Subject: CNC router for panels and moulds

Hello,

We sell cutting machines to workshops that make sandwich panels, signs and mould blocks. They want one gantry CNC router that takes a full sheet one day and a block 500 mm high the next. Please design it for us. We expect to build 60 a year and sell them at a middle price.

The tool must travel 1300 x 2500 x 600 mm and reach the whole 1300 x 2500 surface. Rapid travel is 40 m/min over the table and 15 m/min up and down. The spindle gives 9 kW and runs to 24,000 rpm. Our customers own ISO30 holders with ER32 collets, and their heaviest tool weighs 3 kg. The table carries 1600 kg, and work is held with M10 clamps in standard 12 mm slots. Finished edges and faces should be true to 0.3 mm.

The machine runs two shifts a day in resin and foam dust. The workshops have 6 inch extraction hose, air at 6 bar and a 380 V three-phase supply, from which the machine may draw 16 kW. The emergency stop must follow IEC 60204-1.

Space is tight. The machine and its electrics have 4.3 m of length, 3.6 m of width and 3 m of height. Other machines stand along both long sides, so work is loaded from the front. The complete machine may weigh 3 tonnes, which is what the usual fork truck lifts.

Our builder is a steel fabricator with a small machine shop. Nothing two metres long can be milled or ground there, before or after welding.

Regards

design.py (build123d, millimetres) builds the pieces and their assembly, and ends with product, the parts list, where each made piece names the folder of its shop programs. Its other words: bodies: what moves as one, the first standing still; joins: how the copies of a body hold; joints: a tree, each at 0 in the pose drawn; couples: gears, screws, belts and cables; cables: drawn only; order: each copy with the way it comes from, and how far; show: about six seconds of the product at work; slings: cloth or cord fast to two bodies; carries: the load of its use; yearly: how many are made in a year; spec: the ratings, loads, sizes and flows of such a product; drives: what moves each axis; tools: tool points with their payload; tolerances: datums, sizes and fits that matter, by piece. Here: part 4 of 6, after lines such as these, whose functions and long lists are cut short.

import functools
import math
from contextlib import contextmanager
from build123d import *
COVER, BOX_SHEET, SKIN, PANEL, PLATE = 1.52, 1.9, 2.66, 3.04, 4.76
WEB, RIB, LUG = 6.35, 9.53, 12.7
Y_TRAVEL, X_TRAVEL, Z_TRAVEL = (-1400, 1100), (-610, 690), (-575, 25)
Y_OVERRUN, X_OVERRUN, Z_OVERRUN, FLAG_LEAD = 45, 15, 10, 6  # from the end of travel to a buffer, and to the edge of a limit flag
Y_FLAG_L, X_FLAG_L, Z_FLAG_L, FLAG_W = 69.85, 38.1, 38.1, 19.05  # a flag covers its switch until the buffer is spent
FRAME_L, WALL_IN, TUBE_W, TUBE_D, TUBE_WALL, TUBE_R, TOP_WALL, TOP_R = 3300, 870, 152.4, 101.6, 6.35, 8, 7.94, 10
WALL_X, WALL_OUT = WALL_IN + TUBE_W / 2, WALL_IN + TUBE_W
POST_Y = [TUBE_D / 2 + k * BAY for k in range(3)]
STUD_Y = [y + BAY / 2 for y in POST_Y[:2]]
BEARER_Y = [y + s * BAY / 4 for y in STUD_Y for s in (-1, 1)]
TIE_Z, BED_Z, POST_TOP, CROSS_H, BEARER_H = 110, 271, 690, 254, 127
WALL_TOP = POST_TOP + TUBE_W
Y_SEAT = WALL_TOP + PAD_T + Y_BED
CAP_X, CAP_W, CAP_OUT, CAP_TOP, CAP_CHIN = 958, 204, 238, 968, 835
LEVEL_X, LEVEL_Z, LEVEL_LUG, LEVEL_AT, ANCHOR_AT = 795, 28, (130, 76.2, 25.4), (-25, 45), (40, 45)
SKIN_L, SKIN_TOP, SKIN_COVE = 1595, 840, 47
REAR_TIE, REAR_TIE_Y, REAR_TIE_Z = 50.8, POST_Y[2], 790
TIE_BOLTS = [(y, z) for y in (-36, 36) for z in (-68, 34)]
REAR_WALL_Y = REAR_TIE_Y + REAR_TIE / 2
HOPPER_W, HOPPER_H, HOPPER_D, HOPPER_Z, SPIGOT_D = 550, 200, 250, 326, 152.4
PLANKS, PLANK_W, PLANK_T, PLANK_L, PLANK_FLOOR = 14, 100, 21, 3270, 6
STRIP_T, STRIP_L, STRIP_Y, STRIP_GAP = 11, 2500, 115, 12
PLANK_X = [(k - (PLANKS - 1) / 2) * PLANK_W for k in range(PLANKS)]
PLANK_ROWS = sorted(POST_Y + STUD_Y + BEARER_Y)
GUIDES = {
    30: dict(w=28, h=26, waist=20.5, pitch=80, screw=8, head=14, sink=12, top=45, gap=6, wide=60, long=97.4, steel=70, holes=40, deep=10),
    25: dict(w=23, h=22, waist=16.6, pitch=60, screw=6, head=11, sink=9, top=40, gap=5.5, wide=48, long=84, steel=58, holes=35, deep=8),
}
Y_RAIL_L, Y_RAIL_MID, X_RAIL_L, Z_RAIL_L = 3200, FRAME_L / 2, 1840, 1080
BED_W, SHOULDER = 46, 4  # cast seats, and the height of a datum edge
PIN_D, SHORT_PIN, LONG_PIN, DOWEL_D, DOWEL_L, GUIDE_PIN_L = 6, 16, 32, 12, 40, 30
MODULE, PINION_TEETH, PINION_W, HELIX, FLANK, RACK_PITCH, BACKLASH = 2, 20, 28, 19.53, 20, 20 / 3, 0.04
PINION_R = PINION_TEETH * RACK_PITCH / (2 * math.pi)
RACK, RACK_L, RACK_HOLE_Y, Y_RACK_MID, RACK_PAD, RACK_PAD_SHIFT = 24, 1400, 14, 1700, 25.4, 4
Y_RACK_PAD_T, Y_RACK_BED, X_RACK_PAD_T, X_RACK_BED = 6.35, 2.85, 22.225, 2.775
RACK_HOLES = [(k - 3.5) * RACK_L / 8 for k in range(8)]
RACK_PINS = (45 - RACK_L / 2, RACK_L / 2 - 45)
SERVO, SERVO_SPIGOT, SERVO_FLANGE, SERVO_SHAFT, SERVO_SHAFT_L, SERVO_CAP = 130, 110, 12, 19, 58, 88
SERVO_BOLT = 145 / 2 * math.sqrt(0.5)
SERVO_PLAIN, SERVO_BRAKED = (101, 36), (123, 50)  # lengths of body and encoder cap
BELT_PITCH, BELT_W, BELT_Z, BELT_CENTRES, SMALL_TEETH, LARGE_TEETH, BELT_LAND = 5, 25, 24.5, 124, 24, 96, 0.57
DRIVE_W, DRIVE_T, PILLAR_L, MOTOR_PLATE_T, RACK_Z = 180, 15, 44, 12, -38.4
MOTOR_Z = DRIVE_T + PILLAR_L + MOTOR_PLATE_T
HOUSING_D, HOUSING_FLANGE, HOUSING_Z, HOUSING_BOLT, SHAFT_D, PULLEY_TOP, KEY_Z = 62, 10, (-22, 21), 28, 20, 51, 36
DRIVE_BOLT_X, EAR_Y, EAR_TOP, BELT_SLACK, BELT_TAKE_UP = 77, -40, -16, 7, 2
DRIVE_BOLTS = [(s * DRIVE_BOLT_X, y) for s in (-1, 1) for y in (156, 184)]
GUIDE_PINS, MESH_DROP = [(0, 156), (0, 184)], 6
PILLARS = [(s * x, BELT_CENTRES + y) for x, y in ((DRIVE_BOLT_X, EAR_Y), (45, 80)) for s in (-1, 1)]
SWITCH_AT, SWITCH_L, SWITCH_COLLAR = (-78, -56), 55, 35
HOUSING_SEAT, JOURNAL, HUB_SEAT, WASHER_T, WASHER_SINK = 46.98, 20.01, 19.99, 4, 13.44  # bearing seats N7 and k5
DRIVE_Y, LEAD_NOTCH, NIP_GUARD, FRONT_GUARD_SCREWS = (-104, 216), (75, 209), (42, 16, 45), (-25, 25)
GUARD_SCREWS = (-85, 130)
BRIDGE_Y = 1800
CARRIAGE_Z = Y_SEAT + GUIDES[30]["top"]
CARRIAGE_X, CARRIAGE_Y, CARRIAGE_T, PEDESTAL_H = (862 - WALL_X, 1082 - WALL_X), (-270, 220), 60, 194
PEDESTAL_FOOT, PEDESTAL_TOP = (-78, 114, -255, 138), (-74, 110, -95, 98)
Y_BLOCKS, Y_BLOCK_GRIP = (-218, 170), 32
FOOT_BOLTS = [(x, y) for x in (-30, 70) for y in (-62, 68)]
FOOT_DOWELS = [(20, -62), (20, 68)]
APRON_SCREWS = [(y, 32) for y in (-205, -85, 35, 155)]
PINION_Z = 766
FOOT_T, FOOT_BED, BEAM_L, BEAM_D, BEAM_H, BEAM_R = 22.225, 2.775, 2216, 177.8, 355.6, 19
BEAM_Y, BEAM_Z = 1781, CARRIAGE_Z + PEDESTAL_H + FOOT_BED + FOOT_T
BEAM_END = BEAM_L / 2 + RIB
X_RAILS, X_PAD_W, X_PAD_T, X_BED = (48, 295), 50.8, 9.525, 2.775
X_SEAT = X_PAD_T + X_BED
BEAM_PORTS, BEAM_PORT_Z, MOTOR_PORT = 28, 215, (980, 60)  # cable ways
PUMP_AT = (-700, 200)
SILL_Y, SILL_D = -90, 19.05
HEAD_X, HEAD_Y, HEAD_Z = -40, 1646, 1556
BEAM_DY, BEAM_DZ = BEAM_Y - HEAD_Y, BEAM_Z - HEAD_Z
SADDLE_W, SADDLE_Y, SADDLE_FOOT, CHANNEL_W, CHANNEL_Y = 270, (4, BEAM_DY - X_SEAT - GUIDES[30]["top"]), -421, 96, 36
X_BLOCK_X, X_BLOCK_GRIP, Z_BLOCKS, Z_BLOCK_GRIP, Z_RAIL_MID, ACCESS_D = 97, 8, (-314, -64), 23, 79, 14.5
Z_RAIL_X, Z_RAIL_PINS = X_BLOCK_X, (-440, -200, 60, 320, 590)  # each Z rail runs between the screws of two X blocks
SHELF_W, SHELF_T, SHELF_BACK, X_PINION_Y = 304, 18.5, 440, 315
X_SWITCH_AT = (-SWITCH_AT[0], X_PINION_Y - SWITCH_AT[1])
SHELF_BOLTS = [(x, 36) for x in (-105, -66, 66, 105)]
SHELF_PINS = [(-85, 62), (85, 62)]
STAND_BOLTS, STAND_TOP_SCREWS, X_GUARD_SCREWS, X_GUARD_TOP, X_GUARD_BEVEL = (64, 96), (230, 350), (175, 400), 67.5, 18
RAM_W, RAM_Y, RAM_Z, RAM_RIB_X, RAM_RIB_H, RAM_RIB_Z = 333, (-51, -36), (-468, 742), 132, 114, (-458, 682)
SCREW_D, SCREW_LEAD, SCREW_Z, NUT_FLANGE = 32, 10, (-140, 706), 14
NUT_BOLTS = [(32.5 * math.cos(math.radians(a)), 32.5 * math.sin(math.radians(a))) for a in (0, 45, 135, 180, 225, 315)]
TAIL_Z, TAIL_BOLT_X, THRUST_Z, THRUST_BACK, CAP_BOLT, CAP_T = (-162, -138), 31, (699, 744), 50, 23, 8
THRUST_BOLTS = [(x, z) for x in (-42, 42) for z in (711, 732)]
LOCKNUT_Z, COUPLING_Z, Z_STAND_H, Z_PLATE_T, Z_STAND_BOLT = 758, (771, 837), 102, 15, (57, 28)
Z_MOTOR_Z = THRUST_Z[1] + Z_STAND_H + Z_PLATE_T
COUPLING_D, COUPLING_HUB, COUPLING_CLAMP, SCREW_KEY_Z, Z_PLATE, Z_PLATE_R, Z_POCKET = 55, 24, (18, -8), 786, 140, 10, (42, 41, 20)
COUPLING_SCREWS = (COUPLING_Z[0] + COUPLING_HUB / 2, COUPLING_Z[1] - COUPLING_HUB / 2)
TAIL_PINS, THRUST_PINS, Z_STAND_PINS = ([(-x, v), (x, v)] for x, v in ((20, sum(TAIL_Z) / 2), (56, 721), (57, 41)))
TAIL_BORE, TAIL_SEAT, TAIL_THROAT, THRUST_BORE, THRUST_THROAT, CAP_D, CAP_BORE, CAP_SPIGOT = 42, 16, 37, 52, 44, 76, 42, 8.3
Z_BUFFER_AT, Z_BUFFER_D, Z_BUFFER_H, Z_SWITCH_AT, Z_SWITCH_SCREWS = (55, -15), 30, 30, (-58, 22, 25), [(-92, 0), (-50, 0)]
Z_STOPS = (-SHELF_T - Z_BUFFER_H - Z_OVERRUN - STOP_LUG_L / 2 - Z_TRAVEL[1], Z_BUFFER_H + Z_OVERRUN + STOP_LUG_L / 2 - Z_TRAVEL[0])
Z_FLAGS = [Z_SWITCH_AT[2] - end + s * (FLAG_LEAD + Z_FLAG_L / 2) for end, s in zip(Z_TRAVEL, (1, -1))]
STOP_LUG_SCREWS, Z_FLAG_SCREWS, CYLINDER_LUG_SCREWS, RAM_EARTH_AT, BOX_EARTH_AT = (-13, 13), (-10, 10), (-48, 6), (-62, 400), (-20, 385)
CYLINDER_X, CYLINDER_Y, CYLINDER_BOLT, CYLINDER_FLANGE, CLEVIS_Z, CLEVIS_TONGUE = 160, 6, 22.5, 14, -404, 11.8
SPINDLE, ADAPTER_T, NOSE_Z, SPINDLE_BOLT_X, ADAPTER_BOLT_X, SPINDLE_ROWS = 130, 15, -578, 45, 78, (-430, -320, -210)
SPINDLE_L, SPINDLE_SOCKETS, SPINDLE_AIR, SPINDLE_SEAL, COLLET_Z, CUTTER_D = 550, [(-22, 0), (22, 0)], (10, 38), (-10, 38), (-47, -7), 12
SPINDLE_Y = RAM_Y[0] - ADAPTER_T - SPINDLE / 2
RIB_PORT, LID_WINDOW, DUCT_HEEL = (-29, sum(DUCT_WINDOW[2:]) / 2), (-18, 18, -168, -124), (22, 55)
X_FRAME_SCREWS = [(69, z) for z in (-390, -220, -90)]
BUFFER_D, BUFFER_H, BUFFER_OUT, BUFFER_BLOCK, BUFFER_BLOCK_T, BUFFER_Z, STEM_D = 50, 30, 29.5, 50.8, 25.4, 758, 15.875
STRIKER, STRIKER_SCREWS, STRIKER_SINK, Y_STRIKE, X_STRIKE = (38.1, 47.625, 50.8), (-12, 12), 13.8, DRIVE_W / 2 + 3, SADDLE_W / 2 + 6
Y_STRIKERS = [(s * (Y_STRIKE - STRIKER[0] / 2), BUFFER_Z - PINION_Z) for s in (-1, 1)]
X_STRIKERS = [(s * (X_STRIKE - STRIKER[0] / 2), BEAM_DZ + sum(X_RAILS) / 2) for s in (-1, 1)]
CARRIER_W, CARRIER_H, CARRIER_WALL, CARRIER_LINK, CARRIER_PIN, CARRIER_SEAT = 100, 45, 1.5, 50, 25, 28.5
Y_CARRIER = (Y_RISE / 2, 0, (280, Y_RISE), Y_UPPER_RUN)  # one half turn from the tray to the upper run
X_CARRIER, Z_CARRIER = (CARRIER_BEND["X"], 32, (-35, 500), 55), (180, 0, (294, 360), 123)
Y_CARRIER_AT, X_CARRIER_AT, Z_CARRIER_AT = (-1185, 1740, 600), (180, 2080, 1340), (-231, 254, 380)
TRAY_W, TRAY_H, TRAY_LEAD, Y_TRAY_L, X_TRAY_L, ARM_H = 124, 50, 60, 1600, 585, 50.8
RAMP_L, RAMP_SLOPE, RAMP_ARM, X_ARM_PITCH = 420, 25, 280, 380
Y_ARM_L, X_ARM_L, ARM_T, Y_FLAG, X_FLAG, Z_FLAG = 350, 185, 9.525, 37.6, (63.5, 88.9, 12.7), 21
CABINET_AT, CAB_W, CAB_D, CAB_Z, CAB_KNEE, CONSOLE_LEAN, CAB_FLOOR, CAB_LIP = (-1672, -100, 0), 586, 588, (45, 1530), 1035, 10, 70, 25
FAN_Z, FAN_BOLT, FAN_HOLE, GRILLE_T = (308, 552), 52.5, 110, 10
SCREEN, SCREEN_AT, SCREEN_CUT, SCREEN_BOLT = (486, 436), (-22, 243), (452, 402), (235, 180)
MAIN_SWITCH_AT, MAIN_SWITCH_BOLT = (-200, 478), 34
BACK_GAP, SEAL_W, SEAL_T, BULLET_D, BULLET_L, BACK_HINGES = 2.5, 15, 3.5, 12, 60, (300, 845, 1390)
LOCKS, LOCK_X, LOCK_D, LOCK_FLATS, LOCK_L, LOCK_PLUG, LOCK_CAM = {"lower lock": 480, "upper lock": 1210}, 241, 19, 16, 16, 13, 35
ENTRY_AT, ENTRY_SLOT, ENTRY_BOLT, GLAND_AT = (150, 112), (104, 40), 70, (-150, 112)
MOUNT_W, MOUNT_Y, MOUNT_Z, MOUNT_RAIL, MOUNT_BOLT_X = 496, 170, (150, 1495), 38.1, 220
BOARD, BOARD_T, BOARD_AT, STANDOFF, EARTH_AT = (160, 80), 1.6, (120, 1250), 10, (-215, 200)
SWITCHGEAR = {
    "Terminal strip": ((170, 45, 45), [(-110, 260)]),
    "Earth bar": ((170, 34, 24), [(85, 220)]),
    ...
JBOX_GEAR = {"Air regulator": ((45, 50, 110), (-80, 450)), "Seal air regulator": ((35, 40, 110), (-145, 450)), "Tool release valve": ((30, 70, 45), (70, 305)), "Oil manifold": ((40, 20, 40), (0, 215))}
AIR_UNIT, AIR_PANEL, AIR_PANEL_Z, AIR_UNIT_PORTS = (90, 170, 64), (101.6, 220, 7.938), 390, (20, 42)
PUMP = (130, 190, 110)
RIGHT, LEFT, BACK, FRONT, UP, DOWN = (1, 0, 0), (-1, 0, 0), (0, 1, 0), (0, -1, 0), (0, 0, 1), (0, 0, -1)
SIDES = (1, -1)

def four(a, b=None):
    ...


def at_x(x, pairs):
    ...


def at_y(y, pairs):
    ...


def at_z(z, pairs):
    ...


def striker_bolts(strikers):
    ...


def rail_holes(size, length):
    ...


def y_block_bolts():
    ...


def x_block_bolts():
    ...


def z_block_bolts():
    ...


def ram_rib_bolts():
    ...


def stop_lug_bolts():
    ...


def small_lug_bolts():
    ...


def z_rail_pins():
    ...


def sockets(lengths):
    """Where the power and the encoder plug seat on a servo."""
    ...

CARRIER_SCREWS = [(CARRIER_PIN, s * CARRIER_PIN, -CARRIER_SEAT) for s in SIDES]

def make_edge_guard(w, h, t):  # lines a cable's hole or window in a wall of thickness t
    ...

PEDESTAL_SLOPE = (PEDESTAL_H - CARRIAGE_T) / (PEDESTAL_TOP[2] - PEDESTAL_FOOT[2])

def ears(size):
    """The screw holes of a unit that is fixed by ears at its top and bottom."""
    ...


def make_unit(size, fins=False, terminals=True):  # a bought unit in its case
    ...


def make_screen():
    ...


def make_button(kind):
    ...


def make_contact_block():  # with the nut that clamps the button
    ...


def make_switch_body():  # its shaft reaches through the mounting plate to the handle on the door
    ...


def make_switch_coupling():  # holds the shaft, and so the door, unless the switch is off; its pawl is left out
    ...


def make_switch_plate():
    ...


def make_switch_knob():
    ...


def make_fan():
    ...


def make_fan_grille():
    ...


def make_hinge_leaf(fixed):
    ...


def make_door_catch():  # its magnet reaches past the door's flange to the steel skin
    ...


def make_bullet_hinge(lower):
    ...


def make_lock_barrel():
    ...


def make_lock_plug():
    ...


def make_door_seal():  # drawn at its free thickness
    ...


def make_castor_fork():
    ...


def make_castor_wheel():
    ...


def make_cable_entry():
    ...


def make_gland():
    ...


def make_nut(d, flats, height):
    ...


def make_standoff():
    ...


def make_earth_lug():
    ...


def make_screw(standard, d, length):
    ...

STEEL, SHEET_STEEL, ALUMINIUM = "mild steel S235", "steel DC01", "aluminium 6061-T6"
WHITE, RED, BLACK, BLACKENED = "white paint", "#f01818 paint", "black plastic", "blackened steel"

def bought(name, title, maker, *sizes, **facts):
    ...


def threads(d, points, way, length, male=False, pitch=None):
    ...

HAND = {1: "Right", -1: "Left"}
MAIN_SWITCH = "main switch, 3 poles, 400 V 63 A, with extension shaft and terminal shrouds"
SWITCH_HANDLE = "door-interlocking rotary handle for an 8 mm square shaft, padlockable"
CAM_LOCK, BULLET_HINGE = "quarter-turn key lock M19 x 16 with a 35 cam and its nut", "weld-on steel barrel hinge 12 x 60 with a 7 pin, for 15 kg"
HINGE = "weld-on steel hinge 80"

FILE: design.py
bought("Oil pump", "automatic oil pump 24 V 20 W with 2 l tank and level switch", make_unit, PUMP, False, False, finish="grey plastic", grams=2800)
for unit_name, unit_title, grams in (
    ("Air regulator", "relieving air regulator G1/4, 0.6 MPa, 400 l/min each way, with an inlet check valve and two push-in take-offs ahead of it", 350),
    ("Seal air regulator", "air regulator G1/8, 0.15 MPa, with push-in ports", 180),
    ("Tool release valve", "solenoid valve 5/2, 24 V 3 W", 200),
    ("Oil manifold", "oil metering manifold, 4 mm tubes", 150),
):
    bought(unit_name, unit_title, make_unit, JBOX_GEAR[unit_name][0], False, False, finish="anodised aluminium", grams=grams)
for unit_name, unit_title, grams, finned, unit_finish in (
    ("Terminal strip", "24 V distribution terminal strip, 12 bridged ways for each pole, 24 A, with a 2 A fuse in each plus way", 300, False, "grey plastic"),
    ("Earth bar", "brass earth bar, 24 ways, 16 mm2", 300, False, "brass"),
    ("Breaker", "circuit breaker, 3 poles, 400 V 40 A", 380, False, "white plastic"),
    ("Drive breaker", "circuit breaker, 3 poles, 400 V 16 A", 380, False, "white plastic"),
    ("Control breaker", "circuit breaker, 2 poles, 400 V 4 A", 250, False, "white plastic"),
    ("Mains filter", "three-phase mains filter 400 V 42 A", 1400, False, "zinc steel"),
    ("Contactor", "contactor, 3 poles, 400 V 32 A, coil 24 V", 540, False, "dark grey plastic"),
    ("Safety relay", "two-channel safety relay 24 V with three instant and three off-delayed contacts, 3 s", 300, False, "yellow plastic"),
    ("Braking resistor", "braking resistor 50 ohm 1000 W in a vented steel guard, with thermal switch", 2200, True, "zinc steel"),
    ("Power supply", "enclosed power supply 400 V to 24 V 14 A, fused", 900, False, "zinc steel"),
    ("Logic supply", "enclosed power supply 400 V to 24 V 5 A, fused", 650, False, "zinc steel"),
    ("Spindle inverter", "frequency inverter 400 V 11 kW 25 A, with its own fan, safe torque off", 6500, True, "dark grey plastic"),
    ("Servo drive", "servo amplifier 400 V 1 kW, 3.5 A, 8.5 A peak, safe torque off", 2700, True, "dark grey plastic"),
    ("CNC controller", "four-axis CNC controller 24 V 25 W", 1500, False, "black paint"),
):
    bought(unit_name, unit_title, make_unit, SWITCHGEAR[unit_name][0], finned, finish=unit_finish, grams=grams)
bought("Screen", "panel-mount touch screen 24 V 35 W", make_screen, finish=BLACK, grams=6500, threads=threads(4, at_z(0, four(*SCREEN_BOLT)), UP, 8))

BUTTON_KINDS = {"Mode selector": ("turn", "selector switch", BLACK), "Stop button": ("push", "red push button", "red plastic"), "Start button": ("push", "green push button", "#20d030 plastic"), "Emergency stop": ("stop", "latching emergency stop button", "red plastic")}
for button_name, (button_kind, button_title, button_finish) in BUTTON_KINDS.items():
    bought(button_name, f"{button_title} head, 22 mm", make_button, button_kind, material="PA6", finish=button_finish, threads=threads(22, [(0, 0, 0)], DOWN, 20, True, 1))
bought("Contact block", "contact block 24 V 3 A, two contacts, with M22 clamping nut", make_contact_block, material="PA6", finish="grey plastic", threads=threads(22, [(0, 0, 0)], DOWN, 22, pitch=1))
bought("Main switch", MAIN_SWITCH, make_switch_body, finish=BLACK, grams=350, threads=threads(4, at_z(0, four(MAIN_SWITCH_BOLT)), DOWN, 12))
bought("Main switch coupling", SWITCH_HANDLE, make_switch_coupling, material="PA6", finish=BLACK, threads=threads(4, at_z(0, four(MAIN_SWITCH_BOLT)), DOWN, 12))
bought("Main switch plate", SWITCH_HANDLE, make_switch_plate, material="PA6", finish="#f0c010 plastic")
bought("Main switch knob", SWITCH_HANDLE, make_switch_knob, material="PA6", finish="red plastic")
bought("Fan", "fan 120 x 38, 24 V 6 W", make_fan, material="PBT-GF30", finish=BLACK, threads=threads(4, at_z(0, four(FAN_BOLT)), DOWN, 12))
bought("Fan grille", "filter grille 125", make_fan_grille, material="ABS", finish=BLACK)
bought("Hinge frame leaf", HINGE, make_hinge_leaf, True, material=STEEL, finish=WHITE)
bought("Hinge door leaf", HINGE, make_hinge_leaf, False, material=STEEL, finish=WHITE)
bought("Door catch", "self-adhesive magnetic push latch", make_door_catch, material="ABS", finish="grey plastic")
bought("Back hinge pin", BULLET_HINGE, make_bullet_hinge, True, material=STEEL, finish=WHITE)
bought("Back hinge barrel", BULLET_HINGE, make_bullet_hinge, False, material=STEEL, finish=WHITE)
bought("Lock barrel", CAM_LOCK, make_lock_barrel, material="zinc", finish="chrome", threads=threads(LOCK_D, [(0, 0, 0)], DOWN, LOCK_L, True, 1))
bought("Lock cam", CAM_LOCK, make_lock_plug, material="steel", finish="zinc steel")
bought("Lock nut", CAM_LOCK, make_nut, LOCK_D, 22, 3, material="steel", finish="zinc steel", threads=threads(LOCK_D, [(0, 0, 0)], UP, 3, pitch=1))
bought("Door seal", "self-adhesive EPDM foam strip 15 x 3.5", make_door_seal, material="foam", finish="black rubber")
bought("Castor fork", "braked stem castor 50, M10, 60 kg", make_castor_fork, material="steel", finish="zinc steel", threads=threads(10, [(0, 0, CAB_FLOOR)], UP, 15, True))
bought("Castor wheel", "braked stem castor 50, M10, 60 kg", make_castor_wheel, material="PA6", finish=BLACK)
bought("Cable entry", "split cable entry frame with strain relief, 104 x 40", make_cable_entry, material="PA6", finish=BLACK)
bought("Gland", "nylon cable gland M32 with strain relief, for an 18 mm cable", make_gland, material="PA6", finish=BLACK, threads=threads(32, [(0, 0, 0)], DOWN, 12, True, 1.5))
bought("Gland nut", "gland locknut M32 x 1.5", make_nut, 32, 40, 6, material="PA6", finish=BLACK, threads=threads(32, [(0, 0, 0)], UP, 6, pitch=1.5))
bought("Standoff", "brass board standoff M3, 10 high, with stud", make_standoff, material="brass", finish="brass",
       threads=threads(3, [(0, 0, 0)], DOWN, 6, True) + threads(3, [(0, 0, STANDOFF)], DOWN, 7))
bought("Earth lug", "earth ring terminal M6, 6 mm2", make_earth_lug, material="copper", finish="tin")


# ---------------------------------------------------------------- assembly, in its order

PLACES, BODIES, JOINS, JOINTS, COUPLES, SLINGS, STEPS = {}, {"frame": []}, [], [], [], [], [[]]
BEAM, HEAD, CABINET = Pos(0, BEAM_Y, BEAM_Z), Pos(HEAD_X, HEAD_Y, HEAD_Z), Pos(CABINET_AT)
SCREW_NAMES = {"ISO4762": "Cap screw", "ISO7380": "Button screw", "ISO10642": "Countersunk screw", "ISO4026": "Set screw", "TAPPING": "Tapping screw"}


def datum(origin, x_dir, z_dir):
    return Plane(origin, x_dir, z_dir).location


def spot(frame, point):
    return (frame * Pos(point)).position


def heading(frame, way):
    return [round(v, 6) for v in spot(frame, way) - frame.position]


def lay(name, body, *places):
    """Places copies of a piece on a body, and gives their names."""
    known = PLACES.setdefault(name, [])
    names = [f"{name}-{len(known) + k + 1}" for k in range(len(places))]
    known.extend(places)
    BODIES.setdefault(body, []).extend(names)
    return names


def step(names, way=None, travel=300, **how):
    STEPS[-1].append({"put": names, **({"from": list(way), "travel": travel} if way else {}), **how})
    return names


def join(how, one, *others):
    JOINS.extend([one, other, how] for other in others)


def put(name, body, place, way=None, travel=300, weld=(), **how):
    """One copy, in a step of its own."""
    copy = step(lay(name, body, place), way, travel, **how)[0]
    join("weld", copy, *weld)
    return copy


@contextmanager
def aside(name, way=None, travel=300, **how):
    """What is built on the bench, and then fitted as one."""
    STEPS.append([])
    yield
    steps = STEPS.pop()
    STEPS[-1].append({"group": name, "steps": steps})
    step([f"@{name}"], way, travel, **how)


def screws(standard, d, length, body, frame, points, way, reach=5):
    """Screws whose heads bear at these points and face that way. Cap screws are of class 12.9; on all that moves they take medium thread-locker."""
    size = f"{d}x{length}" if standard == "TAPPING" else f"M{d}x{length}"
    name = f"{SCREW_NAMES[standard]} {size}"
    bought(name, f"{standard} {size}", make_screw, standard, d, length, finish="zinc steel" if standard in ("ISO7380", "TAPPING") else BLACKENED)
    return step(lay(name, body, *(frame * Plane(p, z_dir=way).location for p in points)), heading(frame, way), length + reach)


def past(end, flag):
    """Where the middle of a limit flag of this length meets its switch."""
    return end + math.copysign(FLAG_LEAD + flag / 2, end)


def pins(name, body, frame, points, way, *into, travel=40):
    """Dowel pins whose inner ends lie at these points, pressed in from that way."""
    copies = step(lay(name, body, *(frame * Plane(p, z_dir=way).location for p in points)), heading(frame, way), travel)
    for piece in into:
        join("press", piece, *copies)


def pour(name, body, place, on):
    join("glue", on, put(name, body, place, in_place="poured"))


def fit_strikers(body, frame, points):
    step(lay("Striker", body, *(frame * Pos(p) for p in points)), heading(frame, UP))
    screws("ISO4762", 10, 50, body, frame, at_z(STRIKER[2] - STRIKER_SINK, striker_bolts(points)), UP)


def hinge(name, on, frame, **more):
    JOINTS.append({"name": name, "type": "hinge", "on": on, "moves": name, "at": list(frame.position), "axis": heading(frame, UP), **more})


def fit_bearing(name, fixed, turning, place, way, **how):
    return step(lay(f"{name} outer ring", fixed, place) + lay(f"{name} inner ring", turning, place), way, **how)


def fit_rail(axis, size, length, body, frame):
    g = GUIDES[size]
    put(f"{axis} rail", body, frame, heading(frame, UP))
    screws("ISO4762", g["screw"], 30 if axis == "Y" else 25, body, frame, [(x, 0, g["h"] - g["sink"]) for x in rail_holes(size, length)], UP)


def fit_rack(body, frame):
    rack = put("Rack", body, frame, heading(frame, UP))
    screws("ISO4762", 6, 30, body, frame, [(x, RACK_HOLE_Y, RACK / 2 - 7) for x in RACK_HOLES], UP)
    pins("Long pin", body, frame, [(x, RACK_HOLE_Y, RACK / 2 - LONG_PIN - 0.5) for x in RACK_PINS], UP, rack)
    return rack


def fit_plugs(body, frame, lengths):
    for name, point in zip(("Motor plug", "Encoder plug"), sockets(lengths)):
        put(name, body, frame * datum(point, UP, RIGHT), heading(frame, RIGHT), 30)


Y_DRIVES = {s: datum((s * (WALL_X + CARRIAGE_X[1]), BRIDGE_Y, PINION_Z), (0, s, 0), (s, 0, 0)) for s in SIDES}
X_DRIVE = HEAD * datum((0, X_PINION_Y, 0), LEFT, UP)
Y_RACKS = {s: Y_DRIVES[s] * Pos(s * (Y_RACK_MID - BRIDGE_Y), PINION_R, RACK_Z) for s in SIDES}
X_RACK = X_DRIVE * Pos(HEAD_X, PINION_R, RACK_Z)
UNDER_RACK = Pos(0, RACK_HOLE_Y + RACK_PAD_SHIFT, -RACK / 2)
Y_MOTORS = {s: Y_DRIVES[s] * Pos(0, BELT_CENTRES, MOTOR_Z) * Rot(0, 0, 90 - 90 * s) for s in SIDES}
X_MOTOR = X_DRIVE * Pos(0, BELT_CENTRES, MOTOR_Z) * Rot(0, 0, -90)
Z_MOTOR = HEAD * datum((0, 0, Z_MOTOR_Z), FRONT, UP)
Y_BUFFERS = {s: [datum((s * (WALL_OUT + BUFFER_OUT), BRIDGE_Y + end - way * (Y_STRIKE + Y_OVERRUN + BUFFER_H), BUFFER_Z), (s, 0, 0), (0, way, 0)) for end, way in zip(Y_TRAVEL, SIDES)] for s in SIDES}
X_BUFFERS = [BEAM * datum((HEAD_X + end - way * (X_STRIKE + X_OVERRUN + BUFFER_H), -BUFFER_OUT, sum(X_RAILS) / 2), FRONT, (way, 0, 0)) for end, way in zip(X_TRAVEL, SIDES)]
Y_SEATS = {s: datum((s * WALL_X, Y_RAIL_MID, Y_SEAT), BACK, UP) for s in SIDES}
X_SEATS = [BEAM * datum((0, -X_SEAT, z), LEFT, FRONT) for z in X_RAILS]
LEVEL_LUGS = [Pos(s * LEVEL_X, y, 0) * Rot(0, 0, 180 * (y == POST_Y[2])) * Pos(0, TUBE_D / 2, 0) for y in POST_Y for s in SIDES]
CARRIERS = {
    "Y": (Y_CARRIER, datum(Y_CARRIER_AT, BACK, UP), "frame", "bridge"),
    "X": (X_CARRIER, datum(X_CARRIER_AT, RIGHT, UP), "bridge", "saddle"),
    "Z": (Z_CARRIER, HEAD * datum(Z_CARRIER_AT, UP, FRONT), "saddle", "ram"),
}
CARRIER_ENDS, EARTH_LUGS = {axis: [] for axis in CARRIERS}, {}
FRAME_EARTH = datum((ARM_H / 2 - WALL_IN - 30 - Y_ARM_L, POST_Y[1] + TUBE_D / 2, Y_CARRIER_AT[2] - CARRIER_SEAT - SKIN - ARM_H / 2), RIGHT, FRONT)
BRIDGE_EARTH = datum((X_CARRIER_AT[0] - ARM_T, BEAM_Y + BEAM_D + X_ARM_L - ARM_H / 2, X_CARRIER_AT[2] - CARRIER_SEAT - SKIN - ARM_H / 2), UP, LEFT)
RAM_EARTH = HEAD * datum((RAM_EARTH_AT[0], RAM_Y[0], RAM_EARTH_AT[1]), LEFT, FRONT)
AIR_SEAT = datum((-WALL_X, POST_Y[1] + TUBE_D / 2 + AIR_PANEL[2], AIR_PANEL_Z), LEFT, BACK)
MAINS_PLUG, AIR_INLET = CABINET * datum((GLAND_AT[0], 900, 40), RIGHT, BACK), datum((-1100, 2100, 8), RIGHT, BACK)
MOUNT = CABINET * datum((0, MOUNT_Y, 0), LEFT, BACK)
PUMP_SEAT = BEAM * datum((PUMP_AT[0], BEAM_D, PUMP_AT[1]), LEFT, BACK)
MAIN_SWITCH_SEAT = CABINET * datum((MAIN_SWITCH_AT[0], 0, MAIN_SWITCH_AT[1]), RIGHT, FRONT)
BACK_PIVOT = CABINET * Pos(-(CAB_W + BULLET_D) / 2, CAB_D + BACK_GAP - BULLET_D / 2, 0)


def fit_carrier_end(axis, body, place):
    CARRIER_ENDS[axis].append(put("Carrier end", body, place, UP, 100))
    screws("ISO7380", 5, 8, body, place * Pos(0, 0, -SKIN), CARRIER_SCREWS, DOWN)


def line_hole(name, body, wall, place, w, h, t):
    bought(name, f"rubber edge guard for an opening {w:g} x {h:g} in a wall of {t:.1f}", make_edge_guard, w, h, t, material="rubber", finish="black rubber")
    join("snap", wall, put(name, body, place, heading(place, UP), 25))


def line_window(name, body, wall, frame, x, window, t):
    """An edge guard in a window that looks along x."""
    y0, y1, z0, z1 = window
    line_hole(name, body, wall, frame * datum((x, (y0 + y1) / 2, (z0 + z1) / 2), BACK, (x, 0, 0)), y1 - y0, z1 - z0, t)


def fit_earth_lug(body, place):
    put("Earth lug", body, place, heading(place, UP), 50)
    screws("ISO4762", 6, 10, body, place, [(0, 0, 1)], UP)


def fit_earth_stud(body, sheet, place, t):
    """A flush stud through a sheet, with its lug and nut."""
    join("press", sheet, put("Earth stud", body, place, heading(place, DOWN), 20))
    put("Earth lug", body, place * Pos(0, 0, t), heading(place, UP), 700)
    put("Nut M6", body, place * Pos(0, 0, t + 1), heading(place, UP), 700)
    EARTH_LUGS[sheet] = place * Pos(0, 0, t)


def weld_wall(s):
    """One side wall; it gives its posts, lower ties, studs, top beam and pads."""
    out, x, turn = (s, 0, 0), s * WALL_X, Rot(0, 0, 90 - 90 * s)
    top = put(f"{HAND[s]} top beam", "frame", Pos(x, FRAME_L / 2, POST_TOP + TUBE_W / 2))
    for j in SIDES:
        put("Tube cap", "frame", Pos(x, (FRAME_L + j * (FRAME_L + SKIN)) / 2, POST_TOP + TUBE_W / 2), (0, j, 0), weld=[top])
    posts = [put("Post", "frame", Pos(x, y, (RIB + POST_TOP) / 2), DOWN, weld=[top]) for y in POST_Y]
    studs = [put("Stud", "frame", Pos(x, y, (TIE_Z + TUBE_W + POST_TOP) / 2) * turn, DOWN, weld=[top]) for y in STUD_Y]
    ties = [put("Lower tie", "frame", Pos(x, y, TIE_Z + TUBE_W / 2), out, weld=[studs[k], *posts[k:k + 2]]) for k, y in enumerate(STUD_Y)]
    buttresses = []
    for kind, y, post in zip(("End", "Middle", "End"), POST_Y, posts):
        put("Sole plate", "frame", Pos(s * WALL_IN, y, 0) * turn, out, weld=[post])
        sides = [put(f"{kind} buttress side", "frame", Pos(s * WALL_OUT, y + j * (TUBE_D - RIB) / 2, 0) * turn, out, weld=[post]) for j in SIDES]
        put(f"{kind} buttress face", "frame", Pos(s * WALL_OUT, y, 0) * turn, out, weld=sides)
        buttresses += sides[::-1]
    pads = [put("Y rail pad", "frame", Pos(x, Y_RAIL_MID, WALL_TOP) * turn, UP, weld=[top]), put("Y rack pad", "frame", Y_RACKS[s] * UNDER_RACK * Pos(0, 0, -Y_RACK_BED), out, weld=[top])]
    for place, end, side in zip(Y_BUFFERS[s], Y_TRAVEL, (buttresses[1], buttresses[-2])):
        put("Buffer seat", "frame", place, out, weld=[put("Buffer stem", "frame", place, out, weld=[side])])
        put("Y flag", "frame", datum((s * WALL_OUT, BRIDGE_Y + past(end, Y_FLAG_L) + s * SWITCH_AT[0], PINION_Z + SWITCH_AT[1]), BACK, out), out, weld=[top])
    for cap, way, side in ((Pos(s * CAP_X, 0, 0), s, buttresses[0]), (Pos(s * CAP_X, FRAME_L, 0) * Rot(0, 0, 180), -s, buttresses[-1])):
        ahead = heading(cap, FRONT)
        gussets = [put("Cap gusset", "frame", cap * Pos(j * ((CAP_W - LUG) / 2 - PLATE), 0, 0), ahead, weld=[side if j == way else top]) for j in SIDES]
        cheeks = [put("Cap cheek", "frame", cap * Pos(j * (CAP_W - PLATE) / 2, 0, 0), ahead, weld=[gusset]) for j, gusset in zip(SIDES, gussets)]
        put("Cap soffit", "frame", cap, ahead, weld=gussets)
        put("Cap front", "frame", cap, ahead, weld=cheeks)
    return posts, ties, studs, top, pads


def build_frame():
    crosses = step(lay("Cross beam", "frame", *(Pos(0, y, BED_Z - CROSS_H / 2) for y in POST_Y)))
    for k, place in enumerate(LEVEL_LUGS):
        put("Levelling lug", "frame", place * Pos(0, 0, LEVEL_Z + LEVEL_LUG[2] / 2), heading(place, BACK), weld=[crosses[k // 2]])
    step(lay("Levelling foot", "frame", *(place * Pos(LEVEL_AT) for place in LEVEL_LUGS)), DOWN, 100)
    step(lay("Nut M16", "frame", *(place * Pos(*LEVEL_AT, LEVEL_Z + LEVEL_LUG[2]) for place in LEVEL_LUGS)), UP)
    posts, ties, studs, tops, pads = {}, {}, {}, {}, {}
    for s in SIDES:
        with aside(f"{HAND[s]} wall", (s, 0, 0)):
            posts[s], ties[s], studs[s], tops[s], pads[s] = weld_wall(s)
        for cross, post in zip(crosses, posts[s]):
            join("weld", cross, post)
    for y in STUD_Y + BEARER_Y:
        put("Tapped bearer", "frame", Pos(0, y, BED_Z - BEARER_H / 2), UP, 900, weld=[ties[s][y > POST_Y[1]] for s in SIDES])
    for s in SIDES:
        turn = Rot(0, 0, 90 - 90 * s)
        put("Cove end", "frame", Pos(s * WALL_IN, TUBE_R + 6, BED_Z) * turn, FRONT, weld=crosses[:1])
        for k in range(2):
            put("Wall skin", "frame", Pos(s * WALL_IN, TUBE_R + (k + 0.5) * SKIN_L, BED_Z) * turn, path=[[-s * 50, 0, 0], [0, 0, 800]], weld=[tops[s], crosses[k]])
    with aside("Rear tie", UP):
        tie = put("Rear tie", "frame", Pos(0, REAR_TIE_Y, REAR_TIE_Z))
        for s in SIDES:
            put("Tie plate", "frame", Pos(s * (WALL_IN - LUG / 2), REAR_TIE_Y, REAR_TIE_Z), (s, 0, 0), weld=[tie])
    for s in SIDES:
        screws("ISO4762", 8, 25, "frame", Pos(0, REAR_TIE_Y, REAR_TIE_Z), at_x(s * (WALL_IN - LUG), TIE_BOLTS), (-s, 0, 0))
    wall = put("Rear wall", "frame", Pos(0, REAR_WALL_Y, 0), BACK, weld=[tie, crosses[2]])
    mouth = Pos(0, REAR_WALL_Y + SKIN, HOPPER_Z)
    plates = [put("Hopper plate", "frame", mouth * Pos(0, 0, z), BACK, weld=[wall]) for z in (-SKIN, HOPPER_H)]
    hopper = put("Hopper", "frame", mouth, BACK, weld=plates)
    put("Dust spigot", "frame", mouth * datum((0, HOPPER_D, HOPPER_H / 2), RIGHT, BACK), BACK, weld=[hopper])
    arm_z = Y_CARRIER_AT[2] - CARRIER_SEAT - SKIN
    arm_seats = ((POST_Y[1] + TUBE_D / 2 + ARM_T, posts[-1][1]), (STUD_Y[1] - TUBE_D / 2, studs[-1][1]), (POST_Y[2] - TUBE_D / 2, posts[-1][2]))
    arms = [put("Y tray arm", "frame", datum((-WALL_IN - 30, y, arm_z), LEFT, UP), LEFT, 400, weld=[on]) for y, on in arm_seats]
    put("Y tray", "frame", CARRIERS["Y"][1] * Pos(0, 0, -CARRIER_SEAT), UP, 500, weld=arms)
    put("Air panel", "frame", AIR_SEAT, LEFT, weld=[posts[-1][1]])
    for s in SIDES:
        pour("Y rail bed", "frame", Y_SEATS[s], pads[s][0])
        pour("Y rack bed", "frame", Y_RACKS[s] * UNDER_RACK, pads[s][1])
    fit_carrier_end("Y", "frame", CARRIERS["Y"][1])
    fit_earth_lug("frame", FRAME_EARTH)
    put("Air service unit", "frame", AIR_SEAT, BACK)
    screws("ISO7380", 4, 8, "frame", AIR_SEAT, at_z(2, ears(AIR_UNIT)), UP)


def build_table():
    planks = [put("Table plank", "frame", Pos(x, 0, BED_Z), FRONT, PLANK_L + 50) for x in PLANK_X]
    screws("ISO10642", 5, 16, "frame", Pos(), [(x, y, BED_Z + PLANK_FLOOR) for x in PLANK_X for y in PLANK_ROWS], UP)
    for x in (0, *(s * (1.5 + 2 * k) * PLANK_W for s in SIDES for k in range(3))):
        strip = put("Wide table strip" if x else "Narrow table strip", "frame", Pos(x, STRIP_Y, BED_Z + PLANK_T), UP, 800)
        join("glue", strip, *(plank for plank, at in zip(planks, PLANK_X) if abs(at - x) <= PLANK_W))


def build_drive(label, axis, body, seat, frame, motor, rack, sense):
    """A servo, its 4:1 belt and the pinion shaft."""
    shaft_body, rotor_body = f"{label} pinion", f"{label} motor"
    out, inward, across = heading(frame, UP), heading(frame, DOWN), heading(frame, RIGHT)
    pins("Guide pin", body, frame, at_z(DRIVE_T - 1 - GUIDE_PIN_L, GUIDE_PINS), UP, seat)
    with aside(f"{label} pinion unit", path=[list(Vector(heading(frame, FRONT)) * MESH_DROP), list(Vector(out) * 400)]):
        housing = put("Bearing housing", body, frame)
        lower = fit_bearing("Drive bearing", body, shaft_body, frame * Pos(0, 0, HOUSING_Z[0]), inward)
        put("Bearing spacer", shaft_body, frame * Pos(0, 0, HOUSING_Z[0] + 14), out)
        upper = fit_bearing("Drive bearing", body, shaft_body, frame * Pos(0, 0, HOUSING_Z[1] - 14), out)
        shaft = put("Drive shaft", shaft_body, frame, inward)
        put("Drive plate", body, frame, out)
        step(lay("Key", shaft_body, frame * Pos(0, 0, RACK_Z), frame * Pos(0, 0, KEY_Z)), across)
        put("Pinion guard", body, frame, inward)
        screws("ISO4762", 6, 20, body, frame, [(x, y, -HOUSING_FLANGE - COVER * (y < 0)) for x, y in four(HOUSING_BOLT)], DOWN)
        pinion = put("Pinion", shaft_body, frame * Pos(0, 0, RACK_Z), inward)
        large = put("Large pulley", shaft_body, frame, out)
        for end in (frame * Pos(0, 0, PULLEY_TOP), frame * datum((0, 0, RACK_Z - PINION_W / 2), RIGHT, DOWN)):
            put("End washer", shaft_body, end, heading(end, UP))
            screws("ISO10642", 6, 16, shaft_body, end, [(0, 0, WASHER_T)], UP)
        if axis == "Y":
            fit_strikers(body, frame * Rot(0, 180, 0), Y_STRIKERS)
        join("press", housing, lower[0], upper[0])
        join("press", shaft, lower[1], upper[1])
    step(lay("Washer M10", body, *(frame * Pos(p) for p in at_z(DRIVE_T, DRIVE_BOLTS))), out)
    screws("ISO4762", 10, 35, body, frame, at_z(DRIVE_T + 2, DRIVE_BOLTS), UP)
    screws("ISO4026", 8, 25, body, frame, [(0, GUIDE_PINS[1][1] + DOWEL_D / 2 + 25, DRIVE_T / 2)], BACK)
    put("Home switch", body, frame * Pos(*SWITCH_AT, DRIVE_T), out)
    step(lay("Pillar", body, *(frame * Pos(p) for p in at_z(DRIVE_T, PILLARS))), out)
    belt = put("Timing belt", body, frame, out)
    with aside(f"{label} motor unit", out):  # it goes into the slack belt, and is then slid back in its slots
        servo = step(lay("Servo", body, motor) + lay("Servo rotor", rotor_body, motor))
        put("Motor plate", body, frame * Pos(0, BELT_CENTRES, MOTOR_Z), inward)
        screws("ISO4762", 8, 20, body, motor, at_z(SERVO_FLANGE, four(SERVO_BOLT)), UP)
        small = put("Small pulley", rotor_body, motor * Pos(0, 0, -MOTOR_Z), inward)
        screws("ISO4026", 5, 6, rotor_body, motor, [(-SERVO_SHAFT / 2 - 6, 0, KEY_Z - MOTOR_Z)], LEFT)
    step(lay("Washer M8", body, *(frame * Pos(p) for p in at_z(MOTOR_Z, PILLARS))), out)
    screws("ISO4762", 8, 70, body, frame, at_z(MOTOR_Z + 1.6, PILLARS), UP)
    screws("ISO4026", 5, 20, body, frame, [(s * DRIVE_BOLT_X, BELT_CENTRES + EAR_TOP, MOTOR_Z - MOTOR_PLATE_T / 2) for s in SIDES], BACK)
    hinge(shaft_body, body, frame)
    hinge(rotor_body, body, motor)
    COUPLES.append({"follows": shaft_body, "drive": axis, "ratio": sense * 360 / (PINION_TEETH * RACK_PITCH), "between": [pinion, rack], "unit": True})
    COUPLES.append({"follows": rotor_body, "drive": shaft_body, "ratio": LARGE_TEETH / SMALL_TEETH, "between": [small, large], "belt": belt})
    return servo


def build_bridge():
    racks, servos, carriages = {}, {}, {}
    for s in SIDES:
        x = s * WALL_X
        fit_rail("Y", 30, Y_RAIL_L, "frame", Y_SEATS[s])
        racks[s] = [fit_rack("frame", Y_RACKS[s] * Pos(j * s * RACK_L / 2, 0, 0)) for j in SIDES][0]
        for place in Y_BUFFERS[s]:
            put("Buffer", "frame", place, heading(place, UP), 40)
        for y in Y_BLOCKS:
            put("Y guide block", "bridge", datum((x, BRIDGE_Y + y, Y_SEAT), (0, -y, 0), UP), path=[[0, FRAME_L + 30 - BRIDGE_Y - y, 0], [0, 0, 200]])
        seat = Pos(x, BRIDGE_Y, CARRIAGE_Z)
        carriage = carriages[s] = put(f"{HAND[s]} carriage", "bridge", seat, UP)
        screws("ISO4762", 8, 40, "bridge", seat, at_z(Y_BLOCK_GRIP, y_block_bolts()), UP, 80)
        plugs = [seat * Pos(u, v, CARRIAGE_T + (v - PEDESTAL_FOOT[2]) * PEDESTAL_SLOPE) for u, v in y_block_bolts() if v < 0]
        join("press", carriage, *step(lay("Hole plug", "bridge", *plugs), UP))
        join("press", carriage, *step(lay("Dowel", "bridge", *(seat * Pos(s * u, v, PEDESTAL_H - 20) for u, v in FOOT_DOWELS)), UP))
    with aside("Beam", UP):
        beam = put("Beam", "bridge", BEAM)
        feet = [put("Beam foot", "bridge", Pos(s * (WALL_X + FOOT_DOWELS[0][0]), BRIDGE_Y, BEAM_Z - FOOT_T), DOWN, weld=[beam]) for s in SIDES]
        pads = [put("X rail pad", "bridge", seat * Pos(0, 0, -X_BED), FRONT, weld=[beam]) for seat in X_SEATS]
        for s, place, end in zip(SIDES, X_BUFFERS, X_TRAVEL):
            put("Bulkhead", "bridge", BEAM * Pos(s * (BEAM_END - RIB / 2), 0, 0), (s, 0, 0), weld=[beam])
            put("Buffer block", "bridge", place, FRONT, weld=[beam])
            heel = (HEAD_X + past(end, X_FLAG_L) - SWITCH_AT[0], BEAM_D + X_FLAG[0], DRIVE_T - SWITCH_COLLAR - 2 - BEAM_DZ - X_FLAG[1])
            put("X flag", "bridge", BEAM * datum(heel, LEFT, UP), BACK, weld=[beam])
        rack_pad = put("X rack pad", "bridge", X_RACK * UNDER_RACK * Pos(0, 0, -X_RACK_BED), UP, weld=[beam])
        put("Under sheet", "bridge", BEAM, DOWN, weld=[beam])
        put("Sill", "bridge", BEAM * Pos(0, SILL_Y, -6), FRONT, weld=feet)
        arm_z = X_CARRIER_AT[2] - CARRIER_SEAT - SKIN
        arms = [put("X tray arm", "bridge", datum((X_CARRIER_AT[0] + k * X_ARM_PITCH, BEAM_Y + BEAM_D, arm_z), BACK, UP), BACK, weld=[beam]) for k in range(2)]
        tray = put("X tray", "bridge", CARRIERS["X"][1] * Pos(0, 0, -CARRIER_SEAT), BACK, weld=arms)
        ramp = CARRIERS["X"][1] * Pos(X_TRAY_L - TRAY_LEAD, 0, -CARRIER_SEAT) * Rot(0, -RAMP_SLOPE, 0)
        ramp_arm = put("X tray arm", "bridge", ramp * datum((RAMP_ARM, BEAM_Y + BEAM_D - X_CARRIER_AT[1], -SKIN), BACK, UP), BACK, weld=[beam])
        put("X tray ramp", "bridge", ramp, BACK, weld=[ramp_arm, tray])  # butt-welded to the tray, and ground flush inside
        pour("X rack bed", "bridge", X_RACK * UNDER_RACK, rack_pad)
        for seat, pad, sole, foot in zip(X_SEATS, pads, PLACES["Beam foot"], feet):
            pour("X rail bed", "bridge", seat, pad)
            pour("Foot bed", "bridge", sole * Pos(0, 0, -FOOT_BED), foot)
    screws("ISO4762", 16, 50, "bridge", Pos(0, BRIDGE_Y, BEAM_Z), [(s * (WALL_X + x), y, 0) for s in SIDES for x, y in FOOT_BOLTS], UP)
    for s in SIDES:
        frame = Y_DRIVES[s]
        servos[s] = build_drive(f"Y {HAND[s].lower()}", "Y", "bridge", carriages[s], frame, Y_MOTORS[s], racks[s], s)
        with aside(f"{HAND[s]} belt guard", (s, 0, 0)):
            band = put("Guard band", "bridge", frame)
            for j in SIDES:
                put("Guard side", "bridge", frame * Pos(j * (DRIVE_W + COVER) / 2, 0, 0), heading(frame, (j, 0, 0)), weld=[band])
        for j in SIDES:
            screws("ISO7380", 5, 10, "bridge", frame, [(j * (DRIVE_W / 2 + COVER), y, DRIVE_T / 2) for y in GUARD_SCREWS], (j, 0, 0))
        fit_plugs("bridge", Y_MOTORS[s], SERVO_PLAIN)
        inside = Pos(s * (WALL_X + CARRIAGE_X[0] - COVER / 2), BRIDGE_Y, CARRIAGE_Z)
        put("Carriage apron", "bridge", inside, (-s, 0, 0))
        screws("ISO7380", 5, 10, "bridge", inside, at_x(-s * COVER / 2, APRON_SCREWS), (-s, 0, 0))
    for s in SIDES:
        line_hole("Port grommet", "bridge", beam, BEAM * datum((s * BEAM_PORTS, BEAM_D, BEAM_PORT_Z), UP, BACK), 50, 50, RIB)
        line_hole("Motor cable grommet", "bridge", beam, BEAM * datum((s * MOTOR_PORT[0], BEAM_D, MOTOR_PORT[1]), UP, BACK), 32, 32, RIB)
    put("Oil pump", "bridge", PUMP_SEAT, BACK)
    screws("ISO7380", 4, 8, "bridge", PUMP_SEAT, at_z(2, ears(PUMP)), UP)
    fit_earth_lug("bridge", BRIDGE_EARTH)
    for seat, place in zip(X_SEATS, X_BUFFERS):
        fit_rail("X", 30, X_RAIL_L, "bridge", seat)
        put("Buffer", "bridge", place, heading(place, UP), 40)
    return servos[1]

def build_ram():
    plate = put("Ram plate", "ram", HEAD)
    ribs = step(lay("Ram rib", "ram", *(HEAD * Pos(s * RAM_RIB_X, RAM_Y[0], 0) for s in SIDES)), FRONT)
    screws("ISO4762", 6, 25, "ram", HEAD, at_y(RAM_Y[1], ram_rib_bolts()), BACK)
    step(lay("Cylinder lug", "ram", *(HEAD * Pos(s * CYLINDER_X, CYLINDER_Y, CLEVIS_Z) for s in SIDES)), BACK)
    step(lay("Z flag", "ram", *(HEAD * datum((Z_SWITCH_AT[0], RAM_Y[1], z), UP, BACK) for z in Z_FLAGS)), BACK)
    screws("ISO4762", 5, 25, "ram", HEAD, at_y(RAM_Y[0], small_lug_bolts()), FRONT)
    step(lay("Stop lug", "ram", *(HEAD * Pos(Z_BUFFER_AT[0], RAM_Y[1], z) for z in Z_STOPS)), BACK)
    screws("ISO4762", 10, 30, "ram", HEAD, at_y(RAM_Y[0], stop_lug_bolts()), FRONT)
    pins("Short pin", "ram", HEAD, at_y(RAM_Y[1] + SHOULDER - SHORT_PIN, z_rail_pins()), BACK, plate)
    for s in SIDES:  # the right rail lies against its pins, and the left one is set parallel to it
        fit_rail("Z", 25, Z_RAIL_L, "ram", HEAD * datum((s * Z_RAIL_X, RAM_Y[1], Z_RAIL_MID), UP, BACK))
    line_hole("Rib grommet", "ram", ribs[1], HEAD * datum((-RAM_RIB_X - LUG / 2, RAM_Y[0] + RIB_PORT[0], RIB_PORT[1]), UP, LEFT), 50, 50, LUG)
    put("Tail block", "ram", HEAD, BACK)
    screws("ISO4762", 8, 30, "ram", HEAD, [(s * TAIL_BOLT_X, RAM_Y[0], sum(TAIL_Z) / 2) for s in SIDES], FRONT)
    pins("Long pin", "ram", HEAD, at_y(RAM_Y[0] + LONG_PIN, TAIL_PINS), FRONT, plate)
    fit_earth_lug("ram", RAM_EARTH)
    put("Ram face", "ram", HEAD * Pos(0, RAM_Y[0] - RAM_RIB_H, 0), FRONT)
    screws("ISO4762", 6, 16, "ram", HEAD, at_y(RAM_Y[0] - RAM_RIB_H - PLATE, ram_rib_bolts()), FRONT)
    return plate


def build_z_drive(plate):
    with aside("Ball screw", UP, 950):
        screw, nut = step(lay("Ball screw", "Z screw", HEAD) + lay("Ball nut", "saddle", HEAD))
        join("press", screw, fit_bearing("Tail bearing", "ram", "Z screw", HEAD * Pos(0, 0, SCREW_Z[0] - 12), DOWN)[1])
    screws("ISO4762", 8, 25, "saddle", HEAD, at_z(NUT_FLANGE, NUT_BOLTS), UP)
    block = put("Thrust block", "ram", HEAD, UP)
    screws("ISO4762", 10, 30, "ram", HEAD, at_y(RAM_Y[0], THRUST_BOLTS), FRONT)
    pins("Long pin", "ram", HEAD, at_y(RAM_Y[0] + LONG_PIN, THRUST_PINS), FRONT, plate)
    for z in (0, 15):
        fit_bearing("Thrust bearing", "ram", "Z screw", HEAD * Pos(0, 0, SCREW_Z[1] + z), UP)
    top = HEAD * Pos(0, 0, THRUST_Z[1])
    put("Bearing cap", "ram", top * Pos(0, 0, CAP_SPIGOT - CAP_T), UP)  # it stands off the block, and so clamps the outer rings
    screws("ISO4762", 5, 16, "ram", top, at_z(CAP_SPIGOT, four(CAP_BOLT)), UP)
    put("Screw spacer", "Z screw", HEAD * Pos(0, 0, SCREW_Z[1] + 30), UP)
    put("Locknut", "Z screw", HEAD * Pos(0, 0, LOCKNUT_Z), UP)
    put("Key", "Z screw", HEAD * datum((0, 0, SCREW_KEY_Z), FRONT, UP), FRONT)
    coupling = put("Coupling", "Z screw", HEAD, UP)
    pins("Short pin", "ram", top, at_z(-SHORT_PIN / 2, Z_STAND_PINS), UP, block)
    stand = put("Z motor stand", "ram", top, UP)
    pins("Short pin", "ram", top, at_z(Z_STAND_H - SHORT_PIN / 2, Z_STAND_PINS), UP, stand)
    put("Z motor plate", "ram", HEAD * Pos(0, 0, Z_MOTOR_Z), UP)
    screws("ISO4762", 6, 120, "ram", HEAD, at_z(Z_MOTOR_Z - 7, four(*Z_STAND_BOLT)), UP)
    servo = step(lay("Braked servo", "ram", Z_MOTOR) + lay("Braked servo rotor", "Z screw", Z_MOTOR), UP)
    screws("ISO4762", 8, 25, "ram", Z_MOTOR, at_z(SERVO_FLANGE, four(SERVO_BOLT)), UP)
    screws("ISO4762", 6, 20, "Z screw", HEAD, [(*COUPLING_CLAMP, z) for z in COUPLING_SCREWS], FRONT)
    join("clamp", coupling, screw, servo[1])
    fit_plugs("ram", Z_MOTOR, SERVO_BRAKED)
    hinge("Z screw", "ram", HEAD * Pos(0, 0, SCREW_Z[1]))
    COUPLES.append({"follows": "Z screw", "drive": "Z", "ratio": 360 / SCREW_LEAD, "between": [screw, nut], "unit": True})
    return servo


def build_head():
    rack = fit_rack("bridge", X_RACK)
    for s in SIDES:
        blocks = [BEAM * datum((HEAD_X + s * X_BLOCK_X, -X_SEAT, z), (-s, 0, 0), FRONT) for z in X_RAILS]
        step(lay("X guide block", "saddle", *blocks), path=[[s * (X_RAIL_L / 2 + 70 - X_BLOCK_X) - HEAD_X, 0, 0], [0, -200, 0]])
    with aside("Ram and saddle", FRONT):  # the Z blocks are tightened on their rails
        plate = build_ram()
        for z, way in zip(Z_BLOCKS[::-1], (DOWN, UP)):
            step(lay("Z guide block", "saddle", *(HEAD * datum((s * Z_RAIL_X, RAM_Y[1], z), way, BACK) for s in SIDES)), DOWN, 500)
        saddle = put("Saddle", "saddle", HEAD, BACK)
        screws("ISO4762", 6, 30, "saddle", HEAD, at_y(SADDLE_Y[0] + Z_BLOCK_GRIP, z_block_bolts()), BACK, 80)
        fit_strikers("saddle", HEAD * datum((0, SADDLE_Y[1], 0), LEFT, BACK), X_STRIKERS)
        for s in SIDES:
            put("X bellows frame", "saddle", HEAD * Pos(s * (SADDLE_W + PANEL) / 2, 0, 0), (s, 0, 0))
            screws("ISO7380", 5, 10, "saddle", HEAD, at_x(s * (SADDLE_W / 2 + PANEL), X_FRAME_SCREWS), (s, 0, 0))
    screws("ISO4762", 8, 16, "saddle", HEAD, at_y(SADDLE_Y[1] - X_BLOCK_GRIP, x_block_bolts()), FRONT, 250)  # through the ram, which is squared on them
    with aside("Shelf", path=[[0, 0, 40], [0, 600, 0]]):
        shelf = put("Shelf", "saddle", HEAD)
        put("Z buffer", "saddle", HEAD * Pos(*Z_BUFFER_AT, 0), UP)
        put("Z buffer", "saddle", HEAD * datum((*Z_BUFFER_AT, -SHELF_T), RIGHT, DOWN), DOWN)
    screws("ISO4762", 10, 35, "saddle", HEAD, at_z(0, SHELF_BOLTS), UP)
    pins("Long pin", "saddle", HEAD, at_z(-LONG_PIN, SHELF_PINS), UP, saddle)
    put("Switch bracket", "saddle", HEAD, UP, 100)
    screws("ISO7380", 5, 10, "saddle", HEAD, at_z(SKIN, Z_SWITCH_SCREWS), UP)
    put("Home switch", "saddle", HEAD * datum(Z_SWITCH_AT, RIGHT, BACK), BACK, 500)
    x_servo = build_drive("X", "X", "saddle", shelf, X_DRIVE, X_MOTOR, rack, -1)
    z_servo = build_z_drive(plate)
    for s in SIDES:
        seat = HEAD * Pos(s * CYLINDER_X, CYLINDER_Y, 0)
        step(lay("Balance cylinder", "saddle", seat) + lay("Piston rod", "ram", seat), UP, 1300)
        screws("ISO4762", 6, 25, "saddle", seat, at_z(CYLINDER_FLANGE, four(CYLINDER_BOLT)), UP)
        pin = put("Clevis pin", "ram", seat * datum((s * 12, 0, CLEVIS_Z), UP, (s, 0, 0)), (s, 0, 0), 60)
        join("snap", put("E-clip", "ram", seat * datum((-s * 12.225, 0, CLEVIS_Z), UP, (-s, 0, 0)), DOWN, 80), pin)
    put("X guard front", "saddle", HEAD, RIGHT, 400)
    screws("ISO7380", 5, 10, "saddle", X_DRIVE, [(x, DRIVE_Y[1] + SKIN, DRIVE_T / 2) for x in FRONT_GUARD_SCREWS], BACK)
    join("snap", put("X guard", "saddle", HEAD, BACK, 400), put("Grommet", "saddle", HEAD * Pos(*X_SWITCH_AT, X_GUARD_TOP), UP, 30))
    fit_plugs("saddle", X_MOTOR, SERVO_PLAIN)
    for s in SIDES:
        screws("ISO7380", 5, 10, "saddle", HEAD, [(s * (SHELF_W / 2 + COVER), y, -SHELF_T / 2) for y in X_GUARD_SCREWS], (s, 0, 0))
        put("Box stand", "saddle", HEAD * Pos(s * (SHELF_W + LUG) / 2, 0, 0), (s, 0, 0))
        screws("ISO4762", 8, 25, "saddle", HEAD, [(s * (SHELF_W / 2 + LUG), y, -SHELF_T / 2) for y in STAND_BOLTS], (s, 0, 0))
    nose = HEAD * Pos(0, SPINDLE_Y, NOSE_Z)
    with aside("Spindle", FRONT):
        spindle = step(lay("Spindle", "ram", nose) + lay("Spindle shaft", "spindle", nose))
        put("Spindle adapter", "ram", HEAD * Pos(0, RAM_Y[0], 0), BACK)
        screws("ISO4762", 8, 20, "ram", HEAD, [(s * SPINDLE_BOLT_X, RAM_Y[0] - 8.5, z) for s in SIDES for z in SPINDLE_ROWS], BACK)
    screws("ISO4762", 8, 25, "ram", HEAD, [(s * ADAPTER_BOLT_X, RAM_Y[0] - ADAPTER_T, z) for s in SIDES for z in SPINDLE_ROWS], FRONT)
    for name, at in zip(("Spindle power plug", "Spindle signal plug"), SPINDLE_SOCKETS):
        put(name, "ram", nose * Pos(*at, SPINDLE_L), UP, 15)
    _, collet, _, cutter = (put(name, "spindle", nose, DOWN, 100) for name in ("Tool holder", "Collet", "Collet nut", "Cutter"))
    join("clamp", collet, cutter)
    hinge("spindle", "ram", nose * Rot(180, 0, 0))  # clockwise from above
    return x_servo, z_servo, spindle
